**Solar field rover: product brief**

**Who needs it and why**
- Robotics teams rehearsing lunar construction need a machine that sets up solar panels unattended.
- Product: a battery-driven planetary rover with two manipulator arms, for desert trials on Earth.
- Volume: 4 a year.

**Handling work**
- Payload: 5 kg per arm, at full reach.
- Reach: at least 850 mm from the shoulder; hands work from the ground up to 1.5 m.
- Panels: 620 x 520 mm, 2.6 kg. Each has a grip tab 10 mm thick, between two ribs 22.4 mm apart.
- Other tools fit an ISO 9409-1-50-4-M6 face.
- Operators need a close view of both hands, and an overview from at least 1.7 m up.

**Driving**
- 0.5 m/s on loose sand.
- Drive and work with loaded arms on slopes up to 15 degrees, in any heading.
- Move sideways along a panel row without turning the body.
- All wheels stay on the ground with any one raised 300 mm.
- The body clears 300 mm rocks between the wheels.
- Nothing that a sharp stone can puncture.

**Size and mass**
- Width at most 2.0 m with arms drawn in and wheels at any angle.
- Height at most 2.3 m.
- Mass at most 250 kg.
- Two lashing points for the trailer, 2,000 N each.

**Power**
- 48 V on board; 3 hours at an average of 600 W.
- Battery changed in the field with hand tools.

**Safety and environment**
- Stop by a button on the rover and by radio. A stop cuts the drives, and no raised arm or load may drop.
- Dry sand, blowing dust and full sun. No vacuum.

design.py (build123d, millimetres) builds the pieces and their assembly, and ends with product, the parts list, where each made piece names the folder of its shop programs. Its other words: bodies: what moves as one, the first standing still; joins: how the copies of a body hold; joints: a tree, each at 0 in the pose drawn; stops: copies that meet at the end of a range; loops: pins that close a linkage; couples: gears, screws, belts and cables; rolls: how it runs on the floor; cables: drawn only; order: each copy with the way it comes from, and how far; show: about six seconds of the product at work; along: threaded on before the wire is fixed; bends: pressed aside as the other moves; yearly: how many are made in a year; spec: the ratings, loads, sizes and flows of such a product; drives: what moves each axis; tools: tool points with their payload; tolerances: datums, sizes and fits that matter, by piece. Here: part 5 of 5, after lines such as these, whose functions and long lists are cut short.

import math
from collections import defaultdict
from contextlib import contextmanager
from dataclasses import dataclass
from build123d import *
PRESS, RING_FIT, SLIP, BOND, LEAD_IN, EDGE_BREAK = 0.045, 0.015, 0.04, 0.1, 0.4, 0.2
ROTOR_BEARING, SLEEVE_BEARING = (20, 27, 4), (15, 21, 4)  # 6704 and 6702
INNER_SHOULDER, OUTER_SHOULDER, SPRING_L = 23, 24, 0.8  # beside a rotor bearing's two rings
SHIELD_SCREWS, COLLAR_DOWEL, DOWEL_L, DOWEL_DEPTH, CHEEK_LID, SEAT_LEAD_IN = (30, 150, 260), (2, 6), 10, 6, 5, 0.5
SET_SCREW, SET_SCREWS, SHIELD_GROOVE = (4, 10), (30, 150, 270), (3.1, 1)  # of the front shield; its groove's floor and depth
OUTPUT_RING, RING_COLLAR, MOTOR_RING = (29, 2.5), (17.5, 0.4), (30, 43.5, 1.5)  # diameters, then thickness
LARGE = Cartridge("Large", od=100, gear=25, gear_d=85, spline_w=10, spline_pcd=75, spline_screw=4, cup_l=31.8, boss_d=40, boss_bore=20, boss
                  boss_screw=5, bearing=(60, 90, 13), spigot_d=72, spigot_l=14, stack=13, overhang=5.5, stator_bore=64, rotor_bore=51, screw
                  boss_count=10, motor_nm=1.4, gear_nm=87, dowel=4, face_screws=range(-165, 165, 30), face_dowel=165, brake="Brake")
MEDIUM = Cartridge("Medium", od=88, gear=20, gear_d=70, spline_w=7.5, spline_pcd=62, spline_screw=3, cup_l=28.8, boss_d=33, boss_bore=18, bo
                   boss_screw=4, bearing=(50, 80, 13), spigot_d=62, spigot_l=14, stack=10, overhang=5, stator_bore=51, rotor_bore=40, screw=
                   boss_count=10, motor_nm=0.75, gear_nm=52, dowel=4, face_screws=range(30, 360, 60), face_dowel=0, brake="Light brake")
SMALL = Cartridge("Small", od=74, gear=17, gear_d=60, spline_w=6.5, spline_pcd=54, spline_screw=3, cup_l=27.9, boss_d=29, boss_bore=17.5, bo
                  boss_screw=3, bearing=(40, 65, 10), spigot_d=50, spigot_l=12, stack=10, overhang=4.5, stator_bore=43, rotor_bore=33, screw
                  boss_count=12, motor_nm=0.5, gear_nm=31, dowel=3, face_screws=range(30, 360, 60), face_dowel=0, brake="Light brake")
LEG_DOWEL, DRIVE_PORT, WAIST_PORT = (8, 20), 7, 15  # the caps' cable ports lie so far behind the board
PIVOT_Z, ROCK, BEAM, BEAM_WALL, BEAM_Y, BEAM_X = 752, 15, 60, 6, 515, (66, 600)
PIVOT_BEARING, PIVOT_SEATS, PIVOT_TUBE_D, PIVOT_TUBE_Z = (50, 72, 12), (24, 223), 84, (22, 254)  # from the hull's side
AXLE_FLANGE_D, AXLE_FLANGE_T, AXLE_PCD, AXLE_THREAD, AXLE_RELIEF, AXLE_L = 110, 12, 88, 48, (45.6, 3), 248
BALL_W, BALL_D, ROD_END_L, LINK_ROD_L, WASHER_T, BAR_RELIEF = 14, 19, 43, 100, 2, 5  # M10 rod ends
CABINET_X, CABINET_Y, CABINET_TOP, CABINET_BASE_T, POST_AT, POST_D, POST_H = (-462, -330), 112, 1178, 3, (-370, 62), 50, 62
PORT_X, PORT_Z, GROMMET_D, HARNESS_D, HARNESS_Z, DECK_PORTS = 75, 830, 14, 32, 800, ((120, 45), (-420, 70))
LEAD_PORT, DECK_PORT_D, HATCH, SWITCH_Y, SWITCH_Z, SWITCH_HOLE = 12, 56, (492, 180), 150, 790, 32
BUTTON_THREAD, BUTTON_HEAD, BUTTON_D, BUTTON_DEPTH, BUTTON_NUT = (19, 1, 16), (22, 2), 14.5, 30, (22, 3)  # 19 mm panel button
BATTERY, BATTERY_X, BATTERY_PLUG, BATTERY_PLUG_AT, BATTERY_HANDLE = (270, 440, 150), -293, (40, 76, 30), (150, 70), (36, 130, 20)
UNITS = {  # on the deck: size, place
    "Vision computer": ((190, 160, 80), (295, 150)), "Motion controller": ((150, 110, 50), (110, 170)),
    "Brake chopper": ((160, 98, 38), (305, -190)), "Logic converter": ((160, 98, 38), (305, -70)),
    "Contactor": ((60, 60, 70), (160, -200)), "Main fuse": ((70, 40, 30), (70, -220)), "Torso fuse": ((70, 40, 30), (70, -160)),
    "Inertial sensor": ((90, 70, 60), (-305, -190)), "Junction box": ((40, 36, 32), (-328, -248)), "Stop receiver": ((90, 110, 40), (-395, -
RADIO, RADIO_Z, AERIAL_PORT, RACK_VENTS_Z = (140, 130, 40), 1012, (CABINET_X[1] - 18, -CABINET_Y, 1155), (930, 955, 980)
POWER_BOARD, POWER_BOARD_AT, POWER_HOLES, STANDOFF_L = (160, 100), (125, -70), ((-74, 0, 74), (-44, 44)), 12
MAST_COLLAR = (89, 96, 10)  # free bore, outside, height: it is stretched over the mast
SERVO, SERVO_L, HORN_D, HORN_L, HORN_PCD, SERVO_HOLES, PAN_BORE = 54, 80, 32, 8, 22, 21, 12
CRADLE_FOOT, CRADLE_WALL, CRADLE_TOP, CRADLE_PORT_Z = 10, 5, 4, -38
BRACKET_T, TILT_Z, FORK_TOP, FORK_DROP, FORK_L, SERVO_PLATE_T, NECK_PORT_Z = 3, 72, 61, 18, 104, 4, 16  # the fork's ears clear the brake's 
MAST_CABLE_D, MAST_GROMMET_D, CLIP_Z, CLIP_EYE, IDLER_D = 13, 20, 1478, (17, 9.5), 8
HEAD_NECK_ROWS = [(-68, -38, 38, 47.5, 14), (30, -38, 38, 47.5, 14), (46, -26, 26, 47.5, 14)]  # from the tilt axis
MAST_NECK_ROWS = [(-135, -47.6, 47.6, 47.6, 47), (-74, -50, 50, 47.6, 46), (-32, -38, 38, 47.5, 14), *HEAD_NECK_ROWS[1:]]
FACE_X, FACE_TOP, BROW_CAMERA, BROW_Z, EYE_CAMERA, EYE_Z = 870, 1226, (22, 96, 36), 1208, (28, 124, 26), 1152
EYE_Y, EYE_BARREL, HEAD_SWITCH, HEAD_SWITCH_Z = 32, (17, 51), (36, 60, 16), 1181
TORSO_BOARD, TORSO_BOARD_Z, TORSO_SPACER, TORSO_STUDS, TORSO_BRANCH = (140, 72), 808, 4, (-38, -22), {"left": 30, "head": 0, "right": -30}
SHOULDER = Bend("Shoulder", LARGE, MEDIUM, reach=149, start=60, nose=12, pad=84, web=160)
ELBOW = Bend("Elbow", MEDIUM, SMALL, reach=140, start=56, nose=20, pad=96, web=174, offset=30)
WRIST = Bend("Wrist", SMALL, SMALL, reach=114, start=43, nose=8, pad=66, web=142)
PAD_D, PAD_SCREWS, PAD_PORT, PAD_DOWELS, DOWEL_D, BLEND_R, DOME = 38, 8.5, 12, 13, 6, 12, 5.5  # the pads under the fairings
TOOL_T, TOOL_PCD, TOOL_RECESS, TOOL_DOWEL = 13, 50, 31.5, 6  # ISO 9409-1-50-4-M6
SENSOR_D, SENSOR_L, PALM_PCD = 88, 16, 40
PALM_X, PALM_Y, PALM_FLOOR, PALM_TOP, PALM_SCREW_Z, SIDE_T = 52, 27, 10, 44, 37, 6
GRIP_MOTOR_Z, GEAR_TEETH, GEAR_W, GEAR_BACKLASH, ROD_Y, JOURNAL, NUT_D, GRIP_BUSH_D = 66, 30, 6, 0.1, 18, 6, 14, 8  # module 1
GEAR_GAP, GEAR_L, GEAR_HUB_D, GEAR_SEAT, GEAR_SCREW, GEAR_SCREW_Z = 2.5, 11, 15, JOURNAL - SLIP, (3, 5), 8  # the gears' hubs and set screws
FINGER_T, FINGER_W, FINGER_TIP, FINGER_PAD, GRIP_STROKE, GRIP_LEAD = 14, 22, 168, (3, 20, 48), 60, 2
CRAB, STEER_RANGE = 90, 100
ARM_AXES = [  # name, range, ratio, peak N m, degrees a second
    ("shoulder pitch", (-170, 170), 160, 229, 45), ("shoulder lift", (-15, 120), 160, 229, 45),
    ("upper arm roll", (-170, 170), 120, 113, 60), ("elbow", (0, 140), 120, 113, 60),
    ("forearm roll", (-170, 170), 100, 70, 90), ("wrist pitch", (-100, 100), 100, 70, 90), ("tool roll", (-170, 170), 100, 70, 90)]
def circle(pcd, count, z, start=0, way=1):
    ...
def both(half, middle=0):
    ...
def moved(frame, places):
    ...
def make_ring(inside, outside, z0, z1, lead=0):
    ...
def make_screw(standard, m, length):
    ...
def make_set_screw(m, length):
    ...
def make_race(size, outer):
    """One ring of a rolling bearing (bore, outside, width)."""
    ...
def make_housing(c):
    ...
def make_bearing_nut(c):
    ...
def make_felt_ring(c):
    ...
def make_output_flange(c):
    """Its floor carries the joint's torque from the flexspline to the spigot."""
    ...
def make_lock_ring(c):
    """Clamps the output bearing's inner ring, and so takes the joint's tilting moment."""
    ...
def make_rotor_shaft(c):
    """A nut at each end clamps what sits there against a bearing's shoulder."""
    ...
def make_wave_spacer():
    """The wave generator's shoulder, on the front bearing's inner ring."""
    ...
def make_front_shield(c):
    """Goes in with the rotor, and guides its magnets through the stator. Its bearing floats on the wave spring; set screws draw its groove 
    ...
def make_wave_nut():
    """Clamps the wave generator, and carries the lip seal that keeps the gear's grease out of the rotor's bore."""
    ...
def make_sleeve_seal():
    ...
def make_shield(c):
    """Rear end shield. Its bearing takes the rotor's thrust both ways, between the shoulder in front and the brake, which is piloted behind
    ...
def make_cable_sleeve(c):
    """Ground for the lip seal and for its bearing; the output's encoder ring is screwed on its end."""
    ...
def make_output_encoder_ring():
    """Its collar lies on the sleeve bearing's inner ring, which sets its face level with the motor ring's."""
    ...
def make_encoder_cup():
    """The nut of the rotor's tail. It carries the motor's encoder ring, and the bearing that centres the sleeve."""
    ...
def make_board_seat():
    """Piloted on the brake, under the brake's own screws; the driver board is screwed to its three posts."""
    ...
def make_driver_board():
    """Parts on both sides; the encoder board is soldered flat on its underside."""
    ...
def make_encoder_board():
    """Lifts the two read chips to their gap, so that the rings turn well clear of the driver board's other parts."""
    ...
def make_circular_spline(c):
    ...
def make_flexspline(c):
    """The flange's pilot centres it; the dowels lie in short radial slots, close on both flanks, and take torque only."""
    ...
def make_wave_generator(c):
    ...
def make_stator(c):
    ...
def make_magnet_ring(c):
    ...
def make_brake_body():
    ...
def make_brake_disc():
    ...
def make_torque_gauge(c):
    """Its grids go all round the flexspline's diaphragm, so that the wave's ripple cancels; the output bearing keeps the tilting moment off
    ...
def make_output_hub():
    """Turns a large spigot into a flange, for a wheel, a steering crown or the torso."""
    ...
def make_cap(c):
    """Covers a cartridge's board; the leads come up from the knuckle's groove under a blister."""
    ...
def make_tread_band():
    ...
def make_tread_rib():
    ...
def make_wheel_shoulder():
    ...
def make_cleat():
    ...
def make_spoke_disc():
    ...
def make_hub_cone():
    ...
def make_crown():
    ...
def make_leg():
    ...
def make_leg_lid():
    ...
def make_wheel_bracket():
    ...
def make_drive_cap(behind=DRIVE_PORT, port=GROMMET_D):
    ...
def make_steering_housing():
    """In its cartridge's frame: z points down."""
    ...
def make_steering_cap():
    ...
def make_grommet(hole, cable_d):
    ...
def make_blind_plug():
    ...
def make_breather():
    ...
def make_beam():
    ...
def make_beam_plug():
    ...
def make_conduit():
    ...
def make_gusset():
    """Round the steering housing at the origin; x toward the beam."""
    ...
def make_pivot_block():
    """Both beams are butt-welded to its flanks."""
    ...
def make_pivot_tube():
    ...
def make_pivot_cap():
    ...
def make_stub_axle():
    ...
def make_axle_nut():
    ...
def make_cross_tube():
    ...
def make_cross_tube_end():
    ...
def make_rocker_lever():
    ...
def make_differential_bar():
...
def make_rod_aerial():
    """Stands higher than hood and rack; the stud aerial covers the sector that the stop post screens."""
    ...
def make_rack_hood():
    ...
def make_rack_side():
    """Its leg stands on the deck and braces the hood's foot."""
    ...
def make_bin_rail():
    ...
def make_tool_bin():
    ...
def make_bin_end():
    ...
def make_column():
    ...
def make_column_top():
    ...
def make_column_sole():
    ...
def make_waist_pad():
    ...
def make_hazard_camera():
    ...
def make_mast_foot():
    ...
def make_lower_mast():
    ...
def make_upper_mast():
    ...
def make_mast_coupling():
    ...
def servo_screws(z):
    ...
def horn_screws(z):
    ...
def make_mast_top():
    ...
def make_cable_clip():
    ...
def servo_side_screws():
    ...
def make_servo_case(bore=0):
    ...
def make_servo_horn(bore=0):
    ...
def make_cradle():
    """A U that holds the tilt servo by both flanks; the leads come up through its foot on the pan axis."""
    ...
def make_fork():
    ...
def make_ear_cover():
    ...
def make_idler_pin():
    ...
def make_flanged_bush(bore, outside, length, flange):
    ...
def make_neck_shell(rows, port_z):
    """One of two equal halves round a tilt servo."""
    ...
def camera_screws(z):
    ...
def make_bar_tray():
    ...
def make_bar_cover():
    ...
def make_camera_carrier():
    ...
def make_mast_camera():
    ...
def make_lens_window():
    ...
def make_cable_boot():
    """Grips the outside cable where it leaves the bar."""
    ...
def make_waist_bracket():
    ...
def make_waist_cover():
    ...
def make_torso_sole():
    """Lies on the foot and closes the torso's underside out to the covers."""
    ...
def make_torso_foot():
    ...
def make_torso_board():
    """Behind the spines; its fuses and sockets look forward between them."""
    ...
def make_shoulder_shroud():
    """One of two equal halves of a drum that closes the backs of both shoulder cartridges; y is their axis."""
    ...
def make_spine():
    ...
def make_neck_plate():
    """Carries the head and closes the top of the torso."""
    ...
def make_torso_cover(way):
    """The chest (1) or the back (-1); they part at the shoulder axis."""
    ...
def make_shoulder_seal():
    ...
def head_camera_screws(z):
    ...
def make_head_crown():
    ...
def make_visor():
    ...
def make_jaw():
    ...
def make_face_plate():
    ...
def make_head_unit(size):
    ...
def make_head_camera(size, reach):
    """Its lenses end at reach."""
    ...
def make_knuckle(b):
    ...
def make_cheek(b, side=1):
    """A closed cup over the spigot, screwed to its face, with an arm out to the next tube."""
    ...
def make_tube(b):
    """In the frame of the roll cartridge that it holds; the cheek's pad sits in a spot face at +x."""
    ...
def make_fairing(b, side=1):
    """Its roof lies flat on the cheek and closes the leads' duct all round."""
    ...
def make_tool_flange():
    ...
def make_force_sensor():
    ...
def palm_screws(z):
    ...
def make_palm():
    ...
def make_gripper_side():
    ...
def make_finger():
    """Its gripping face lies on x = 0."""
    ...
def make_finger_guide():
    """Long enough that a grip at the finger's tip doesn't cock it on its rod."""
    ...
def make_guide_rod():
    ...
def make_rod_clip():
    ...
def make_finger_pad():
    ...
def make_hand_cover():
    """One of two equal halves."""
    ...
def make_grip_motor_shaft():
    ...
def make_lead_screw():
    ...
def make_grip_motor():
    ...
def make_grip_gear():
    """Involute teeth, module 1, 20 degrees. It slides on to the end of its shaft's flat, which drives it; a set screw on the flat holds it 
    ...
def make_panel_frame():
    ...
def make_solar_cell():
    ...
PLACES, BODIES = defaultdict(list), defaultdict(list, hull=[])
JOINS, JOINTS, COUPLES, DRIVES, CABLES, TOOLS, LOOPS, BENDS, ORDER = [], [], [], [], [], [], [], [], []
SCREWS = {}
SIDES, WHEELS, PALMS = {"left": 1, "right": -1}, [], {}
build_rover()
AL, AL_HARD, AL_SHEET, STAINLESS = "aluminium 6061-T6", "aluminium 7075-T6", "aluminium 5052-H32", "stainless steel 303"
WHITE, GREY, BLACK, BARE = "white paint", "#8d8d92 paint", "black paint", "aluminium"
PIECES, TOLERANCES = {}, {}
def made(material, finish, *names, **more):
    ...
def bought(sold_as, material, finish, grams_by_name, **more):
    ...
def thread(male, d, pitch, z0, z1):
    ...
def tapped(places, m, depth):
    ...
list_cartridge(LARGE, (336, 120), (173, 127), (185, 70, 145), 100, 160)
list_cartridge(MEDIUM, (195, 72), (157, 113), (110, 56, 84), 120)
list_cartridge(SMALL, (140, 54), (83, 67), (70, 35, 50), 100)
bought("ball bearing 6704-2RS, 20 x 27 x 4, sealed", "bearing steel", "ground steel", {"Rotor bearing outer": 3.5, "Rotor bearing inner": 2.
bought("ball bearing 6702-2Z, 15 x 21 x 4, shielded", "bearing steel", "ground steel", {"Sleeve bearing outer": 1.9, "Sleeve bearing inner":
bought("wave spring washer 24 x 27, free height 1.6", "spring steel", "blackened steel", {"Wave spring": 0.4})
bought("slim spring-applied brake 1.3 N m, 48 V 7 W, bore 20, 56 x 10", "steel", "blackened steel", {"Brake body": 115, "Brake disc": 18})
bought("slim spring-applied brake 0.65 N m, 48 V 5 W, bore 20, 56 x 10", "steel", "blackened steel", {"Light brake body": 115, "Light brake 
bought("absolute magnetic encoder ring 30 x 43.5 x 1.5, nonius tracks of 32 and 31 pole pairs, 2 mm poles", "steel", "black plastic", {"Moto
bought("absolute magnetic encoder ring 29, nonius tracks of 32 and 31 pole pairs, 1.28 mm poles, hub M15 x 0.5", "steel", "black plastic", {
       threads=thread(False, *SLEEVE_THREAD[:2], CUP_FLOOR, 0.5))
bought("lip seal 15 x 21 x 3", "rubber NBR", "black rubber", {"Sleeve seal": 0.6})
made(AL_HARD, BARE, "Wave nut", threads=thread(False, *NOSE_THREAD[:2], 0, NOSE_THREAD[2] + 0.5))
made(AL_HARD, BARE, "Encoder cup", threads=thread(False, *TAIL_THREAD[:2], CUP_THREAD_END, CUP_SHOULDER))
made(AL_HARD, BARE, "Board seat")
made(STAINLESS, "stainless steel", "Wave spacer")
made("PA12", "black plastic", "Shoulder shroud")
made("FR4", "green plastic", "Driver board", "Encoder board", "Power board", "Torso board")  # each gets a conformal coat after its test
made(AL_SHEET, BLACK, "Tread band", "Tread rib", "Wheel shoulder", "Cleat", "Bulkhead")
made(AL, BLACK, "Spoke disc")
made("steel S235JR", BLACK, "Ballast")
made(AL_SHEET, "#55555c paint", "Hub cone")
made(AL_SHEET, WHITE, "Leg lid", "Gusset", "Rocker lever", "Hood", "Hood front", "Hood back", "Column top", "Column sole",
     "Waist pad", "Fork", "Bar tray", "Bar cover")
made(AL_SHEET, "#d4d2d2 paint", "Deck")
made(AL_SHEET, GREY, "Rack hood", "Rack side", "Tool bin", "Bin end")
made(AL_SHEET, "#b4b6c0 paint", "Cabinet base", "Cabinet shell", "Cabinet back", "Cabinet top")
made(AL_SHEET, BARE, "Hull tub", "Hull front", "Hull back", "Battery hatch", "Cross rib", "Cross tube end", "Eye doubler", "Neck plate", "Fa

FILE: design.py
made(AL, WHITE, "Lashing eye", "Output hub", "Crown", "Leg", "Steering housing", "Steering cap", "Beam", "Conduit", "Pivot block", "Pivot tube", "Pivot cap", "Column", "Mast foot",
     "Lower mast", "Upper mast", "Mast coupling", "Mast top", "Tool flange", *[f"{b.name} {link}" for b in (SHOULDER, ELBOW, WRIST) for link in ("knuckle", "tube")])
made(AL, WHITE, "Stop post", threads=thread(False, 22, 1, POST_H, POST_H - 8))
made(AL, BARE, "Cross tube", "Hood rail", "Bin rail", "Camera carrier", "Torso foot", "Spine", "Palm", "Gripper side")
made(AL_HARD, BARE, "Differential bar", "Waist bracket", "Cradle", "Finger", "Shoulder cheek", "Left elbow cheek", "Right elbow cheek", "Wrist cheek")
made(AL_HARD, BLACK, "Wheel bracket")
made(AL_HARD, BARE, "Stub axle", threads=thread(True, AXLE_THREAD, 1.5, AXLE_L, AXLE_L - 11))
made(STAINLESS, "stainless steel", "Pivot pin")
made("brass C360", "brass", "Grip gear", "Finger guide")
made(AL, GREY, "Drive cap", "Waist cap")
made("PA12", WHITE, "Waist cover", "Chest cover", "Back cover", "Head crown", "Head neck", "Mast neck", "Ear cover", "Hand cover",
     "Shoulder fairing", "Left elbow fairing", "Right elbow fairing", "Wrist fairing")
made("PA12", BLACK, "Visor")
made("PA12", "#6a6a70 paint", "Jaw")
made("rubber EPDM", "black rubber", "Shoulder seal", "Slot seal", "Finger pad")

# These pairs are screwed together, and their two dowel holes are reamed through the first piece into the second; they are marked and stay a pair
TOLERANCES["together"] = [["Leg", "Crown"], ["Leg", "Wheel bracket"], ["Shoulder cheek", "Shoulder tube"], ["Left elbow cheek", "Elbow tube"],
                          ["Right elbow cheek", "Elbow tube"], ["Wrist cheek", "Wrist tube"]]

bought("ball bearing 6910, 50 x 72 x 12, sealed, 11.7 kN static", "bearing steel", "ground steel", {"Pivot bearing outer": 76, "Pivot bearing inner": 56})
bought("self-locking shaft nut M48 x 1.5", "steel", "zinc steel", {"Axle nut": 80}, threads=thread(False, AXLE_THREAD, 1.5, 0, 11))
bought("female rod end M10, bore 10", "steel", "blackened steel", {"Rod end body": 62}, threads=thread(False, 10, 1.5, ROD_END_L, ROD_END_L - 20))
bought("female rod end M10, bore 10", "bearing steel", "bright steel", {"Rod end ball": 14})
bought("sintered bronze bush 16 x 22 x 25", "sintered bronze SINT-A50, oil-soaked", "bronze", {"Pivot bush": 29.55})
bought("flanged plain bush 8 x 10 x 5.5, flange 15, plastic", "acetal (POM)", "grey plastic", {"Idler bush": 0.4})
bought("flanged plain bush 6 x 8 x 6, flange 12, plastic", "acetal (POM)", "grey plastic", {"Grip bush": 0.3})
bought("square tube plug 60 x 60", "LDPE", "#77778a plastic", {"Beam plug": 20})
bought("split rubber cable grommet 7 x 14", "rubber", "black rubber", {"Grommet": 2})
bought("split rubber cable grommet 4 x 12", "rubber", "black rubber", {"Lead grommet": 1})
bought("rubber cable grommet 28 x 32", "rubber", "black rubber", {"Harness grommet": 5})
bought("rubber cable grommet 48 x 56", "rubber", "black rubber", {"Deck grommet": 13})
bought("split rubber cable grommet 13 x 20", "rubber", "grey rubber", {"Mast grommet": 4})
bought("angled rubber cable boot 13 x 20, split", "rubber", "#c4c4ce plastic", {"Cable boot": 16})
bought("rubber blind grommet 12", "rubber", "black rubber", {"Blind plug": 0.7})
bought("rubber blind grommet 12, white", "rubber", "white plastic", {"Neck plug": 0.7})
bought("push-in rubber breather vent 32, with dust membrane", "rubber", "black rubber", {"Breather": 26})
bought("rubber sealing collar {} x {} x {}".format(*MAST_COLLAR), "rubber EPDM", "black rubber", {"Mast collar": 12})
bought("P-clip 14, nylon", "PA6", "black plastic", {"Cable clip": 3})
for dowel, size, grams in (("Pad dowel", (DOWEL_D, 16), 3.5), ("Leg dowel", LEG_DOWEL, 7.8), ("Collar dowel", COLLAR_DOWEL, 0.15),
                           ("Joint dowel 3", (3, DOWEL_L), 0.55), ("Joint dowel 4", (4, DOWEL_L), 1)):
    bought("hardened dowel pin ISO 8734, {} m6 x {}".format(*size), "bearing steel", "ground steel", {dowel: grams})
bought("hexagon standoff M3 x 12", "brass", "brass", {"Standoff": 2}, threads=thread(False, 3, 0.5, 0, STANDOFF_L))
bought("nylon spacer sleeve 3.2 x 6 x 4", "PA6", "white plastic", {"Board spacer": 0.1})
bought("shoulder screw 8 x 12, M6", "stainless steel", "stainless steel", {"Idler pin": 12}, threads=thread(True, 6, 1, 0, -10))
bought("LiFePO4 battery pack, 15 cells, 48 V 2 kWh 80 A, 160 A for 10 s, with handle, fuse, cell monitoring, protection and thermistors", "aluminium", "dark grey paint", {"Battery": 21000},
       threads=tapped(unit_screws(BATTERY), 6, 15) + tapped(moved(BATTERY_SOCKET, plug_screws(0)), 4, 10))
bought("keyed right-angle battery plug 60 V 100 A, with charging poles", "PA6", "black plastic", {"Battery plug": 160})
for unit, sold_as, finish, grams in (
        ("Vision computer", "fanless vision computer with power over Ethernet, 24 V 60 W", BLACK, 2600), ("Motion controller", "real-time motion controller with six CAN FD ports, 24 V 15 W", BLACK, 900),
        ("Brake chopper", "brake chopper for a 48 V bus, set to 57 V, with 4 ohm resistor, 300 W", BARE, 650),
        ("Logic converter", "DC-DC converter 48 V to 24 V 300 W, fused", BARE, 650), ("Torso fuse", "fuse holder with fuse 40 A 58 V", "black plastic", 90),
        ("Contactor", "DC contactor 100 A with precharge, coil 24 V", "black plastic", 430), ("Main fuse", "fuse holder with fuse 80 A 58 V", "black plastic", 90),
        ("Inertial sensor", "inertial navigation sensor 24 V 3 W", "dark grey paint", 450), ("Junction box", "sealed junction box for sensor leads", "#d4d2d2 paint", 60),
        ("Stop receiver", "two-channel safety relay with radio stop receiver 24 V, contacts 6 A at 60 V, and a signal contact", GREY, 400)):
    bought(sold_as, "aluminium", finish, {unit: grams})
for unit, sold_as, finish in (("Main switch", "battery isolator switch 60 V 100 A", "#b0281e plastic"), ("Charging socket", "charging socket 60 V 30 A, two poles, with cap", "black plastic"),
                              ("Towing socket", "socket 60 V 5 A, three poles, with cap", "black plastic")):
    bought(sold_as, "PA6", finish, {unit: 150}, threads=tapped(switch_screws(0), 4, 10))
PANEL_BUTTON = "sealed hold-to-run push button M19 x 1, 60 V DC 2 A, with nut"
bought(PANEL_BUTTON, "stainless steel 304", "stainless steel", {"Release button": 25}, threads=thread(True, *BUTTON_THREAD[:2], 0, -BUTTON_THREAD[2]))
bought(PANEL_BUTTON, "nickel brass", "nickel", {"Release button nut": 4.2}, threads=thread(False, *BUTTON_THREAD[:2], 0, BUTTON_NUT[1]))
bought("outdoor data radio with two aerial sockets 24 V 8 W", "ASA", "#c4c4ce plastic", {"Radio": 600}, threads=tapped(unit_screws(RADIO), 4, 10))
bought("emergency stop button 22 mm, twist release, 2 NC", "PA6", "#b0281e plastic", {"Stop button": 40}, threads=thread(True, 22, 1, 0, -10))
bought("all-round stud aerial M12 for data radio, stop radio and satellites", "ASA", "black plastic", {"Aerial": 30}, threads=thread(True, 12, 1.75, 0, -12))
bought("all-round rod aerial M12 for data radio, 2.4 and 5 GHz", "ASA", "white plastic", {"Rod aerial": 30}, threads=thread(True, 12, 1.75, 0, -12))
bought("wide-angle hazard camera 150 x 110 degrees, 24 V 3 W", "aluminium", BLACK, {"Hazard camera": 180})
bought("machine vision camera with lens 24 V 3 W", "aluminium", BLACK, {"Mast camera": 260}, threads=tapped(camera_screws(0), 4, 8))
bought("tinted camera window 58", "glass", "black plastic", {"Lens window": 20})
bought("depth camera 24 V 3 W, Ethernet", "aluminium", BLACK, {"Brow camera": 90}, threads=tapped(head_camera_screws(0), 3, 7))
bought("stereo camera with sealed 85 degree lenses, 24 V 3 W, Ethernet", "aluminium", BLACK, {"Eye camera": 90}, threads=tapped(head_camera_screws(0), 3, 7))
bought("three-port Ethernet switch 24 V 1 W, fed over its uplink", "aluminium", BLACK, {"Head switch": 40}, threads=tapped(head_camera_screws(0), 3, 7))
SERVO_UNIT = "servo actuator 54, 100 to 1, 10 N m, 48 V, with driver, torque-off input and absolute encoder"
TILT_UNIT = f"{SERVO_UNIT}, and a spring-applied brake that holds 15 N m"
GRIP_MOTOR = "planetary gear motor 36 mm, 48 V, 225 rpm, 0.9 N m, with driver, torque-off input and encoder"
bought(f"hollow {SERVO_UNIT}", "aluminium", BLACK, {"Pan servo case": 620}, threads=tapped(servo_screws(0), 4, 9))
bought(f"hollow {SERVO_UNIT}", "aluminium", BARE, {"Pan servo horn": 35}, threads=tapped(horn_screws(HORN_L), 4, 6.5))
bought(TILT_UNIT, "aluminium", BLACK, {"Servo case": 720}, threads=tapped(servo_screws(0) + servo_side_screws(), 4, 9) + thread(False, 6, 1, -SERVO_L, 12 - SERVO_L))
bought(TILT_UNIT, "aluminium", BARE, {"Servo horn": 40}, threads=tapped(horn_screws(HORN_L), 4, 6.5))
bought(GRIP_MOTOR, "steel", "bright steel", {"Grip motor": 360}, threads=tapped(circle(28, 4, 0, 45), 3, 7))
bought(GRIP_MOTOR, "steel", "bright steel", {"Grip motor shaft": 6})
bought("lead screw Tr8 x 2, right and left hand, with two nuts", "stainless steel", "stainless steel", {"Lead screw": 42})
bought("lead screw Tr8 x 2, right and left hand, with two nuts", "bronze", "bronze", {"Lead nut": 12})
bought("hardened guide rod 6 h6 x 120, with two clip grooves", "stainless steel", "ground steel", {"Guide rod": 26})
bought("six-axis force sensor 88 x 16, ISO 9409-1-50-4-M6, 24 V, CAN FD, with tool sockets wired through", "aluminium", BLACK, {"Force sensor": 240}, threads=tapped(palm_screws(SENSOR_L), 5, 11))
bought("folding solar panel 620 x 520 with grip tab", "aluminium", "#c8c4c8 paint", {"Panel frame": 2200}, prop=True)
bought("solar cell 97 x 97", "glass", "#3c3852 plastic", {"Solar cell": 12}, prop=True)
PIECES.update({"Clinch nut": {"bought": "CLINCH M4"}, "Link rod": {"bought": f"ROD M10x{LINK_ROD_L}"}, "Link nut": {"bought": "ISO4035 M10"},
               "Link washer": {"bought": "ISO7089 M10"}, "Lock nut": {"bought": "ISO7040 M6"}, "Aerial nut": {"bought": "ISO4035 M12"},
               "Tool dowel": {"bought": "ISO2338 6x10"}, "Shield set screw": {"bought": "ISO4026 M{}x{}".format(*SET_SCREW)}, "Rod clip": {"bought": "DIN6799 5"},
               "Gear set screw": {"bought": "ISO4026 M{}x{}".format(*GEAR_SCREW)}})
PIECES.update({name: {"bought": "{} M{}x{}".format(*size)} for name, size in SCREWS.items()})


def arm_move(hand, *angles):
    return {f"{hand} {axis[0]}": angle for axis, angle in zip(ARM_AXES, angles)}


def copies(piece, shape):
    return [place * shape for place in PLACES[piece]]


if __name__ == "__main__":
    assembly = Compound(children=[
        *copies("Hull tub", make_hull_tub()),  # Hull tub
        *copies("Cross tube", make_cross_tube()),  # Cross tube
        *copies("Cross tube end", make_cross_tube_end()),  # Cross tube end
        *copies("Cross rib", make_cross_rib()),  # Cross rib
        *copies("Hull back", make_hull_back()),  # Hull back
        *copies("Hull front", make_hull_front()),  # Hull front
        *copies("Column", make_column()),  # Column
        *copies("Column top", make_column_top()),  # Column top
        *copies("Column sole", make_column_sole()),  # Column sole
        *copies("Waist pad", make_waist_pad()),  # Waist pad
        *copies("Clinch nut", make_clinch_nut()),  # Clinch nut
        *copies("Grommet", make_grommet(GROMMET_D, 7)),  # Grommet
        *copies("Mast grommet", make_grommet(MAST_GROMMET_D, MAST_CABLE_D)),  # Mast grommet
        *copies("Harness grommet", make_grommet(HARNESS_D, HARNESS_D - 4)),  # Harness grommet
        *copies("Hazard camera", make_hazard_camera()),  # Hazard camera
        *copies("Stub axle", make_stub_axle()),  # Stub axle
        *copies("Lashing eye", make_lashing_eye()),  # Lashing eye
        *copies("Eye doubler", make_eye_doubler()),  # Eye doubler
        *copies("Lock nut", make_lock_nut()),  # Lock nut
        *copies("Main switch", make_wall_unit(True)),  # Main switch
        *copies("Charging socket", make_wall_unit(False)),  # Charging socket
        *copies("Towing socket", make_wall_unit(False)),  # Towing socket
        *copies("Release button", make_release_button()),  # Release button
        *copies("Release button nut", make_hexagon(BUTTON_NUT[0], BUTTON_THREAD[0], BUTTON_NUT[1])),  # Release button nut
        *copies("Breather", make_breather()),  # Breather
        *copies("Differential bar", make_differential_bar()),  # Differential bar
        *copies("Pivot bush", make_sintered_bush_bush()),  # Pivot bush
        *copies("Pivot pin", make_pivot_pin()),  # Pivot pin
        *copies("Slot seal", make_slot_seal()),  # Slot seal
        *copies("Battery", make_battery()),  # Battery
        *copies("Ballast", make_ballast()),  # Ballast
        *copies("Battery plug", make_battery_plug()),  # Battery plug
        *copies("Battery hatch", make_battery_hatch()),  # Battery hatch
        *copies("Pivot tube", make_pivot_tube()),  # Pivot tube
        *copies("Rocker lever", make_rocker_lever()),  # Rocker lever
        *copies("Pivot block", make_pivot_block()),  # Pivot block
        *copies("Beam", make_beam()),  # Beam
        *copies("Conduit", make_conduit()),  # Conduit
        *copies("Gusset", make_gusset()),  # Gusset
        *copies("Steering housing", make_steering_housing()),  # Steering housing
        *copies("Beam plug", make_beam_plug()),  # Beam plug
        *copies("Pivot bearing outer", make_race(PIVOT_BEARING, True)),  # Pivot bearing outer
        *copies("Pivot bearing inner", make_race(PIVOT_BEARING, False)),  # Pivot bearing inner
        *copies("Axle nut", make_axle_nut()),  # Axle nut
        *copies("Pivot cap", make_pivot_cap()),  # Pivot cap
        *copies("Link rod", make_ring(0, 10, -LINK_ROD_L, 0)),  # Link rod
        *copies("Link nut", make_hexagon(16, 10, 5)),  # Link nut
        *copies("Rod end body", make_rod_end_body()),  # Rod end body
        *copies("Rod end ball", make_rod_end_ball()),  # Rod end ball
        *copies("Link washer", make_ring(10.5, 20, 0, WASHER_T)),  # Link washer
        *copies("Large housing", make_housing(LARGE)),  # Large housing
        *copies("Collar dowel", make_ring(0, COLLAR_DOWEL[0], *both(COLLAR_DOWEL[1] / 2), 0.2)),  # Collar dowel
        *copies("Rotor bearing outer", make_race(ROTOR_BEARING, True)),  # Rotor bearing outer
        *copies("Rotor bearing inner", make_race(ROTOR_BEARING, False)),  # Rotor bearing inner
        *copies("Large stator", make_stator(LARGE)),  # Large stator
        *copies("Large rotor shaft", make_rotor_shaft(LARGE)),  # Large rotor shaft
        *copies("Large magnet ring", make_magnet_ring(LARGE)),  # Large magnet ring
        *copies("Wave spring", make_ring(24.2, ROTOR_BEARING[1] - 0.4, 0, SPRING_L)),  # Wave spring
        *copies("Large shield", make_shield(LARGE)),  # Large shield
        *copies("Large front shield", make_front_shield(LARGE)),  # Large front shield
        *copies("Large torque gauge", make_torque_gauge(LARGE)),  # Large torque gauge
        *copies("Brake body", make_brake_body()),  # Brake body
        *copies("Brake disc", make_brake_disc()),  # Brake disc
        *copies("Light brake body", make_brake_body()),  # Light brake body
        *copies("Light brake disc", make_brake_disc()),  # Light brake disc
        *copies("Circular spline 25x100", make_circular_spline(LARGE)),  # Circular spline 25x100
        *copies("Wave generator 25x100", make_wave_generator(LARGE)),  # Wave generator 25x100
        *copies("Wave nut", make_wave_nut()),  # Wave nut
        *copies("Wave spacer", make_wave_spacer()),  # Wave spacer
        *copies("Sleeve seal", make_sleeve_seal()),  # Sleeve seal
        *copies("Large output flange", make_output_flange(LARGE)),  # Large output flange
        *copies("Joint dowel 3", make_ring(0, 3, -DOWEL_DEPTH, DOWEL_L - DOWEL_DEPTH, 0.3)),  # Joint dowel 3
        *copies("Joint dowel 4", make_ring(0, 4, -DOWEL_DEPTH, DOWEL_L - DOWEL_DEPTH, 0.3)),  # Joint dowel 4
        *copies("Large roller bearing outer", make_race(LARGE.bearing, True)),  # Large roller bearing outer
        *copies("Large roller bearing inner", make_race(LARGE.bearing, False)),  # Large roller bearing inner
        *copies("Large lock ring", make_lock_ring(LARGE)),  # Large lock ring
        *copies("Flexspline 25x100", make_flexspline(LARGE)),  # Flexspline 25x100
        *copies("Large cable sleeve", make_cable_sleeve(LARGE)),  # Large cable sleeve
        *copies("Large bearing nut", make_bearing_nut(LARGE)),  # Large bearing nut
        *copies("Large felt ring", make_felt_ring(LARGE)),  # Large felt ring
        *copies("Encoder cup", make_encoder_cup()),  # Encoder cup
        *copies("Motor encoder ring", make_ring(*MOTOR_RING[:2], 0, MOTOR_RING[2], EDGE_BREAK)),  # Motor encoder ring
        *copies("Shield set screw", make_set_screw(*SET_SCREW)),  # Shield set screw
        *copies("Sleeve bearing outer", make_race(SLEEVE_BEARING, True)),  # Sleeve bearing outer
        *copies("Sleeve bearing inner", make_race(SLEEVE_BEARING, False)),  # Sleeve bearing inner
        *copies("Output encoder ring", make_output_encoder_ring()),  # Output encoder ring
        *copies("Board seat", make_board_seat()),  # Board seat
        *copies("Driver board", make_driver_board()),  # Driver board
        *copies("Encoder board", make_encoder_board()),  # Encoder board
        *copies("Steering cap", make_steering_cap()),  # Steering cap
        *copies("Output hub", make_output_hub()),  # Output hub
        *copies("Crown", make_crown()),  # Crown
        *copies("Leg dowel", make_ring(0, LEG_DOWEL[0], *both(LEG_DOWEL[1] / 2), LEAD_IN)),  # Leg dowel
        *copies("Leg", make_leg()),  # Leg
        *copies("Lead grommet", make_grommet(LEAD_PORT, 4)),  # Lead grommet
        *copies("Wheel bracket", make_wheel_bracket()),  # Wheel bracket
        *copies("Drive cap", make_drive_cap()),  # Drive cap
        *copies("Leg lid", make_leg_lid()),  # Leg lid
        *copies("Tread band", make_tread_band()),  # Tread band
        *copies("Spoke disc", make_spoke_disc()),  # Spoke disc
        *copies("Tread rib", make_tread_rib()),  # Tread rib
        *copies("Wheel shoulder", make_wheel_shoulder()),  # Wheel shoulder
        *copies("Cleat", make_cleat()),  # Cleat
        *copies("Hub cone", make_hub_cone()),  # Hub cone
        *copies("Deck", make_deck()),  # Deck
        *copies("Deck grommet", make_grommet(DECK_PORT_D, 48)),  # Deck grommet
        *copies("Vision computer", make_deck_unit(UNITS["Vision computer"][0])),  # Vision computer
        *copies("Motion controller", make_deck_unit(UNITS["Motion controller"][0])),  # Motion controller
        *copies("Logic converter", make_deck_unit(UNITS["Logic converter"][0])),  # Logic converter
        *copies("Contactor", make_deck_unit(UNITS["Contactor"][0])),  # Contactor
        *copies("Main fuse", make_deck_unit(UNITS["Main fuse"][0])),  # Main fuse
        *copies("Torso fuse", make_deck_unit(UNITS["Torso fuse"][0])),  # Torso fuse
        *copies("Brake chopper", make_deck_unit(UNITS["Brake chopper"][0])),  # Brake chopper
        *copies("Inertial sensor", make_deck_unit(UNITS["Inertial sensor"][0])),  # Inertial sensor
        *copies("Junction box", make_deck_unit(UNITS["Junction box"][0])),  # Junction box
        *copies("Stop receiver", make_deck_unit(UNITS["Stop receiver"][0])),  # Stop receiver
        *copies("Standoff", make_hexagon(5.5, 3, STANDOFF_L)),  # Standoff
        *copies("Power board", make_power_board()),  # Power board

        *copies("Hood rail", make_hood_rail()),  # Hood rail
        *copies("Bulkhead", make_bulkhead()),  # Bulkhead
        *copies("Hood", make_hood()),  # Hood
        *copies("Hood front", make_hood_front()),  # Hood front
        *copies("Hood back", make_hood_back()),  # Hood back
        *copies("Cabinet base", make_cabinet_base()),  # Cabinet base
        *copies("Cabinet shell", make_cabinet_shell()),  # Cabinet shell
        *copies("Cabinet back", make_cabinet_back()),  # Cabinet back
        *copies("Cabinet top", make_cabinet_top()),  # Cabinet top
        *copies("Stop post", make_stop_post()),  # Stop post
        *copies("Stop button", make_stop_button()),  # Stop button
        *copies("Aerial", make_aerial()),  # Aerial
        *copies("Rod aerial", make_rod_aerial()),  # Rod aerial
        *copies("Aerial nut", make_hexagon(18, 12, 6)),  # Aerial nut
        *copies("Bin rail", make_bin_rail()),  # Bin rail
        *copies("Tool bin", make_tool_bin()),  # Tool bin
        *copies("Bin end", make_bin_end()),  # Bin end
        *copies("Rack hood", make_rack_hood()),  # Rack hood
        *copies("Rack side", make_rack_side()),  # Rack side
        *copies("Radio", make_unit(RADIO)),  # Radio
        *copies("Waist bracket", make_waist_bracket()),  # Waist bracket
        *copies("Waist cap", make_drive_cap(WAIST_PORT, MAST_GROMMET_D)),  # Waist cap
        *copies("Circular spline 25x160", make_circular_spline(LARGE)),  # Circular spline 25x160
        *copies("Wave generator 25x160", make_wave_generator(LARGE)),  # Wave generator 25x160
        *copies("Flexspline 25x160", make_flexspline(LARGE)),  # Flexspline 25x160
        *copies("Waist cover", make_waist_cover()),  # Waist cover
        *copies("Torso foot", make_torso_foot()),  # Torso foot
        *copies("Torso sole", make_torso_sole()),  # Torso sole
        *copies("Spine", make_spine()),  # Spine
        *copies("Board spacer", make_ring(3.2, 6, 0, TORSO_SPACER)),  # Board spacer
        *copies("Torso board", make_torso_board()),  # Torso board
        *copies("Shoulder shroud", make_shoulder_shroud()),  # Shoulder shroud
        *copies("Neck plate", make_neck_plate()),  # Neck plate
        *copies("Servo case", make_servo_case()),  # Servo case
        *copies("Servo horn", make_servo_horn()),  # Servo horn
        *copies("Pan servo case", make_servo_case(PAN_BORE)),  # Pan servo case
        *copies("Pan servo horn", make_servo_horn(PAN_BORE)),  # Pan servo horn
        *copies("Shoulder seal", make_shoulder_seal()),  # Shoulder seal
        *copies("Shoulder knuckle", make_knuckle(SHOULDER)),  # Shoulder knuckle
        *copies("Large cap", make_cap(LARGE)),  # Large cap
        *copies("Shoulder cheek", make_cheek(SHOULDER)),  # Shoulder cheek
        *copies("Pad dowel", make_ring(0, DOWEL_D, -8, 8, LEAD_IN)),  # Pad dowel
        *copies("Shoulder tube", make_tube(SHOULDER)),  # Shoulder tube
        *copies("Medium housing", make_housing(MEDIUM)),  # Medium housing
        *copies("Medium stator", make_stator(MEDIUM)),  # Medium stator
        *copies("Medium rotor shaft", make_rotor_shaft(MEDIUM)),  # Medium rotor shaft
        *copies("Medium magnet ring", make_magnet_ring(MEDIUM)),  # Medium magnet ring
        *copies("Medium shield", make_shield(MEDIUM)),  # Medium shield
        *copies("Medium front shield", make_front_shield(MEDIUM)),  # Medium front shield
        *copies("Medium torque gauge", make_torque_gauge(MEDIUM)),  # Medium torque gauge
        *copies("Circular spline 20x120", make_circular_spline(MEDIUM)),  # Circular spline 20x120
        *copies("Wave generator 20x120", make_wave_generator(MEDIUM)),  # Wave generator 20x120
        *copies("Medium output flange", make_output_flange(MEDIUM)),  # Medium output flange
        *copies("Medium roller bearing outer", make_race(MEDIUM.bearing, True)),  # Medium roller bearing outer
        *copies("Medium roller bearing inner", make_race(MEDIUM.bearing, False)),  # Medium roller bearing inner
        *copies("Medium lock ring", make_lock_ring(MEDIUM)),  # Medium lock ring
        *copies("Flexspline 20x120", make_flexspline(MEDIUM)),  # Flexspline 20x120
        *copies("Medium cable sleeve", make_cable_sleeve(MEDIUM)),  # Medium cable sleeve
        *copies("Medium bearing nut", make_bearing_nut(MEDIUM)),  # Medium bearing nut
        *copies("Medium felt ring", make_felt_ring(MEDIUM)),  # Medium felt ring
        *copies("Shoulder fairing", make_fairing(SHOULDER)),  # Shoulder fairing
        *copies("Elbow knuckle", make_knuckle(ELBOW)),  # Elbow knuckle
        *copies("Medium cap", make_cap(MEDIUM)),  # Medium cap
        *copies("Left elbow cheek", make_cheek(ELBOW, 1)),  # Left elbow cheek
        *copies("Elbow tube", make_tube(ELBOW)),  # Elbow tube
        *copies("Small housing", make_housing(SMALL)),  # Small housing
        *copies("Small stator", make_stator(SMALL)),  # Small stator
        *copies("Small rotor shaft", make_rotor_shaft(SMALL)),  # Small rotor shaft
        *copies("Small magnet ring", make_magnet_ring(SMALL)),  # Small magnet ring
        *copies("Small shield", make_shield(SMALL)),  # Small shield
        *copies("Small front shield", make_front_shield(SMALL)),  # Small front shield
        *copies("Small torque gauge", make_torque_gauge(SMALL)),  # Small torque gauge
        *copies("Circular spline 17x100", make_circular_spline(SMALL)),  # Circular spline 17x100
        *copies("Wave generator 17x100", make_wave_generator(SMALL)),  # Wave generator 17x100
        *copies("Small output flange", make_output_flange(SMALL)),  # Small output flange
        *copies("Small roller bearing outer", make_race(SMALL.bearing, True)),  # Small roller bearing outer
        *copies("Small roller bearing inner", make_race(SMALL.bearing, False)),  # Small roller bearing inner
        *copies("Small lock ring", make_lock_ring(SMALL)),  # Small lock ring
        *copies("Flexspline 17x100", make_flexspline(SMALL)),  # Flexspline 17x100
        *copies("Small cable sleeve", make_cable_sleeve(SMALL)),  # Small cable sleeve
        *copies("Small bearing nut", make_bearing_nut(SMALL)),  # Small bearing nut
        *copies("Small felt ring", make_felt_ring(SMALL)),  # Small felt ring
        *copies("Left elbow fairing", make_fairing(ELBOW, 1)),  # Left elbow fairing
        *copies("Wrist knuckle", make_knuckle(WRIST)),  # Wrist knuckle
        *copies("Small cap", make_cap(SMALL)),  # Small cap
        *copies("Wrist cheek", make_cheek(WRIST)),  # Wrist cheek
        *copies("Wrist tube", make_tube(WRIST)),  # Wrist tube
        *copies("Wrist fairing", make_fairing(WRIST)),  # Wrist fairing
        *copies("Tool flange", make_tool_flange()),  # Tool flange
        *copies("Tool dowel", make_ring(0, TOOL_DOWEL, 0, 10, LEAD_IN)),  # Tool dowel
        *copies("Force sensor", make_force_sensor()),  # Force sensor
        *copies("Palm", make_palm()),  # Palm
        *copies("Lead screw", make_lead_screw()),  # Lead screw
        *copies("Finger", make_finger()),  # Finger
        *copies("Lead nut", make_ring(8.1, NUT_D + PRESS, 0, FINGER_T, LEAD_IN)),  # Lead nut
        *copies("Finger guide", make_finger_guide()),  # Finger guide
        *copies("Finger pad", make_finger_pad()),  # Finger pad
        *copies("Guide rod", make_guide_rod()),  # Guide rod
        *copies("Rod clip", make_rod_clip()),  # Rod clip
        *copies("Gripper side", make_gripper_side()),  # Gripper side
        *copies("Grip bush", make_flanged_bush(JOURNAL + 0.05, GRIP_BUSH_D + PRESS, SIDE_T, 12)),  # Grip bush
        *copies("Grip motor", make_grip_motor()),  # Grip motor
        *copies("Grip motor shaft", make_grip_motor_shaft()),  # Grip motor shaft
        *copies("Grip gear", make_grip_gear()),  # Grip gear
        *copies("Gear set screw", make_set_screw(*GEAR_SCREW)),  # Gear set screw
        *copies("Hand cover", make_hand_cover()),  # Hand cover
        *copies("Blind plug", make_blind_plug()),  # Blind plug
        *copies("Right elbow cheek", make_cheek(ELBOW, -1)),  # Right elbow cheek
        *copies("Right elbow fairing", make_fairing(ELBOW, -1)),  # Right elbow fairing
        *copies("Back cover", make_torso_cover(-1)),  # Back cover
        *copies("Chest cover", make_torso_cover(1)),  # Chest cover
        *copies("Cradle", make_cradle()),  # Cradle
        *copies("Head neck", make_neck_shell(HEAD_NECK_ROWS, CRADLE_PORT_Z)),  # Head neck
        *copies("Fork", make_fork()),  # Fork
        *copies("Idler bush", make_flanged_bush(IDLER_D, IDLER_D + 2 + PRESS, 5.5, 15)),  # Idler bush
        *copies("Idler pin", make_idler_pin()),  # Idler pin
        *copies("Head crown", make_head_crown()),  # Head crown
        *copies("Face plate", make_face_plate()),  # Face plate
        *copies("Head switch", make_head_unit(HEAD_SWITCH)),  # Head switch
        *copies("Brow camera", make_head_camera(BROW_CAMERA, BROW_CAMERA[2])),  # Brow camera
        *copies("Eye camera", make_head_camera(EYE_CAMERA, EYE_BARREL[1])),  # Eye camera
        *copies("Visor", make_visor()),  # Visor
        *copies("Jaw", make_jaw()),  # Jaw
        *copies("Mast foot", make_mast_foot()),  # Mast foot
        *copies("Lower mast", make_lower_mast()),  # Lower mast
        *copies("Mast collar", make_ring(*MAST_COLLAR[:2], 0, MAST_COLLAR[2])),  # Mast collar
        *copies("Mast coupling", make_mast_coupling()),  # Mast coupling
        *copies("Upper mast", make_upper_mast()),  # Upper mast
        *copies("Cable clip", make_cable_clip()),  # Cable clip
        *copies("Mast top", make_mast_top()),  # Mast top
        *copies("Mast neck", make_neck_shell(MAST_NECK_ROWS, NECK_PORT_Z)),  # Mast neck
        *copies("Cable boot", make_cable_boot()),  # Cable boot
        *copies("Ear cover", make_ear_cover()),  # Ear cover
        *copies("Neck plug", make_blind_plug()),  # Neck plug
        *copies("Bar tray", make_bar_tray()),  # Bar tray
        *copies("Camera carrier", make_camera_carrier()),  # Camera carrier
        *copies("Mast camera", make_mast_camera()),  # Mast camera
        *copies("Bar cover", make_bar_cover()),  # Bar cover
        *copies("Lens window", make_lens_window()),  # Lens window
        *copies("Panel frame", make_panel_frame()),  # Panel frame
        *copies("Solar cell", make_solar_cell()),  # Solar cell
        *copies("Countersunk screw M2x6", make_screw("ISO10642", 2, 6)),  # Countersunk screw M2x6
        *copies("Countersunk screw M2.5x6", make_screw("ISO10642", 2.5, 6)),  # Countersunk screw M2.5x6
        *copies("Countersunk screw M2.5x8", make_screw("ISO10642", 2.5, 8)),  # Countersunk screw M2.5x8
        *copies("Countersunk screw M3x6", make_screw("ISO10642", 3, 6)),  # Countersunk screw M3x6
        *copies("Countersunk screw M3x10", make_screw("ISO10642", 3, 10)),  # Countersunk screw M3x10
        *copies("Countersunk screw M3x12", make_screw("ISO10642", 3, 12)),  # Countersunk screw M3x12
        *copies("Countersunk screw M4x12", make_screw("ISO10642", 4, 12)),  # Countersunk screw M4x12
        *copies("Countersunk screw M4x16", make_screw("ISO10642", 4, 16)),  # Countersunk screw M4x16
        *copies("Countersunk screw M5x12", make_screw("ISO10642", 5, 12)),  # Countersunk screw M5x12
        *copies("Countersunk screw M5x16", make_screw("ISO10642", 5, 16)),  # Countersunk screw M5x16
        *copies("Countersunk screw M5x20", make_screw("ISO10642", 5, 20)),  # Countersunk screw M5x20
        *copies("Cap screw M2.5x6", make_screw("ISO4762", 2.5, 6)),  # Cap screw M2.5x6
        *copies("Cap screw M2.5x16", make_screw("ISO4762", 2.5, 16)),  # Cap screw M2.5x16
        *copies("Cap screw M3x10", make_screw("ISO4762", 3, 10)),  # Cap screw M3x10
        *copies("Cap screw M3x14", make_screw("ISO4762", 3, 14)),  # Cap screw M3x14
        *copies("Cap screw M4x8", make_screw("ISO4762", 4, 8)),  # Cap screw M4x8
        *copies("Cap screw M4x10", make_screw("ISO4762", 4, 10)),  # Cap screw M4x10
        *copies("Cap screw M4x12", make_screw("ISO4762", 4, 12)),  # Cap screw M4x12
        *copies("Cap screw M4x18", make_screw("ISO4762", 4, 18)),  # Cap screw M4x18
        *copies("Cap screw M4x20", make_screw("ISO4762", 4, 20)),  # Cap screw M4x20
        *copies("Cap screw M4x30", make_screw("ISO4762", 4, 30)),  # Cap screw M4x30
        *copies("Cap screw M5x12", make_screw("ISO4762", 5, 12)),  # Cap screw M5x12
        *copies("Cap screw M5x20", make_screw("ISO4762", 5, 20)),  # Cap screw M5x20
        *copies("Cap screw M5x30", make_screw("ISO4762", 5, 30)),  # Cap screw M5x30
        *copies("Cap screw M6x12", make_screw("ISO4762", 6, 12)),  # Cap screw M6x12
        *copies("Cap screw M6x16", make_screw("ISO4762", 6, 16)),  # Cap screw M6x16
        *copies("Cap screw M6x40", make_screw("ISO4762", 6, 40)),  # Cap screw M6x40
        *copies("Cap screw M6x90", make_screw("ISO4762", 6, 90)),  # Cap screw M6x90
        *copies("Cap screw M8x16", make_screw("ISO4762", 8, 16)),  # Cap screw M8x16
        *copies("Cap screw M8x20", make_screw("ISO4762", 8, 20)),  # Cap screw M8x20
        *copies("Cap screw M8x22", make_screw("ISO4762", 8, 22)),  # Cap screw M8x22
        *copies("Cap screw M8x25", make_screw("ISO4762", 8, 25)),  # Cap screw M8x25
        *copies("Cap screw M8x30", make_screw("ISO4762", 8, 30)),  # Cap screw M8x30
        *copies("Cap screw M10x30", make_screw("ISO4762", 10, 30)),  # Cap screw M10x30
        *copies("Button screw M3x6", make_screw("ISO7380", 3, 6)),  # Button screw M3x6
        *copies("Button screw M3x8", make_screw("ISO7380", 3, 8)),  # Button screw M3x8
        *copies("Button screw M3x10", make_screw("ISO7380", 3, 10)),  # Button screw M3x10
        *copies("Button screw M3x12", make_screw("ISO7380", 3, 12)),  # Button screw M3x12
        *copies("Button screw M4x6", make_screw("ISO7380", 4, 6)),  # Button screw M4x6
        *copies("Button screw M4x8", make_screw("ISO7380", 4, 8)),  # Button screw M4x8
        *copies("Button screw M4x10", make_screw("ISO7380", 4, 10)),  # Button screw M4x10
        *copies("Button screw M4x12", make_screw("ISO7380", 4, 12)),  # Button screw M4x12
        *copies("Button screw M4x16", make_screw("ISO7380", 4, 16)),  # Button screw M4x16
    ])

# Supply rails
#   48 V, 80 A: battery > main switch > main fuse > contactor > all 29 drives. The charging socket goes to the battery's protected charging input.
#     Power board, blade fuses: each corner 15 A (7.7 rated, 11.2 peak), waist 7.5 A, mast 5 A, run line 5 A, brake chopper 15 A (it holds the bus under 57 V).
#     Torso fuse 40 A > 2 x 6 mm2 through the waist > torso board, blade fuses: each arm 20 A (14.9 with all its axes at their rating), head 5 A.
#     The controller shares out the peaks, so that an arm stays under 20 A.
#   24 V, 12 A: logic converter, ahead of the contactor > computers, radio, inertial sensor, cameras, force sensors and the boards' logic. No motor is on it.
#   Run line, 48 V, 3.3 A: the safety relay's second channel > every brake and gate driver, and the torque-off inputs of servos and gripper motors.
#   Release lines, 48 V, 2.9 A: main fuse, ahead of the contactor, or an outside supply at the towing socket > 4 A fuse > four hold-to-run buttons on the back wall >
#     the brakes of wheels and steering (1.2 A), waist, left arm and right arm (0.8 A each). They need no processor, and diodes keep them from the gate drivers.
#     The towing plug bridges the socket's third pole to its plus, which holds the wheels' line on.
# Stop button and radio stop open both channels of the safety relay: the contactor drops, and without the run line every bridge is off and every brake closes,
# also while motors feed the bus. The relay's signal contact tells the controller. The lead screws hold the grip without power.
# Each cartridge's driver board runs its motor and brake and reads the bus, its two encoder rings and, in the arms, a torque gauge. From board to board go
# two 1.5 mm2 silicone wires (XT30) and a signal lead (JST GH: 24 V, run line, CAN pair, release line); their plugs pass the 12 mm ways one after the other.
# Six CAN FD lines, each ended by 120 ohm at both ends: left corners, right corners, waist and mast, left arm, right arm, head.
# An arm's line goes through its force sensor to the gripper motor. The mast's servos and cameras hang on the outside cable;
# the head's cameras on a switch, whose Ethernet lead passes waist and neck on their axes.
product = {
    "name": "GITAI R1 lunar work rover",
    "yearly": 4,
    "pieces": PIECES,
    "bodies": BODIES,
    "joins": JOINS,
    "joints": JOINTS,
    "loops": LOOPS,
    "stops": [{"joint": "left rocker", "at": end, "between": ["Differential bar-1", "Hull tub-1"]} for end in both(ROCK)],
    "bends": BENDS,
    "couples": COUPLES,
    "drives": DRIVES,
    "tools": TOOLS,
    "rolls": {"along": [0, 1, 0], "wheels": WHEELS},
    "cables": CABLES,
    "order": ORDER,
    "tolerances": TOLERANCES,
    "show": [
        {"move": {"roll": 300, "mast pan": 30, "mast tilt": 15, "head pan": 25, "head tilt": -5}, "seconds": 1.2},
        {"move": {"waist": 12, **arm_move("left", -40, 12, -10, 25, 15, -12, -30), **arm_move("right", 45, 12, -12, -30, -22, 40, 80), "right gripper": 10}, "seconds": 1.5},
        {"move": {"waist": 0, **arm_move("left", -6.4, -0.6, 1.3, 61, 10.3, 51.6, 28.4), **arm_move("right", 10, 0, 0, 0, 0, 0, 0), "right gripper": 0,
                  "head pan": 8, "head tilt": 14, "mast pan": 12, "mast tilt": 35}, "seconds": 1.5},
        {"move": {"left gripper": 8}, "seconds": 1.2},
        {"move": {**arm_move("left", 5, 1.3, 0.4, 49.6, 9.7, 51.7, 27.9), "panel": 60}, "seconds": 0.6},
        {"move": {**{f"{place} {hand} steering": -CRAB for place in ("front", "rear") for hand in SIDES}, "mast pan": -30, "mast tilt": 0}, "seconds": 3}],
    "spec": {"grams": 242000, "size": [None, None, 2050], "volts": 48, "watts": 600, "run_hours": 3},
}
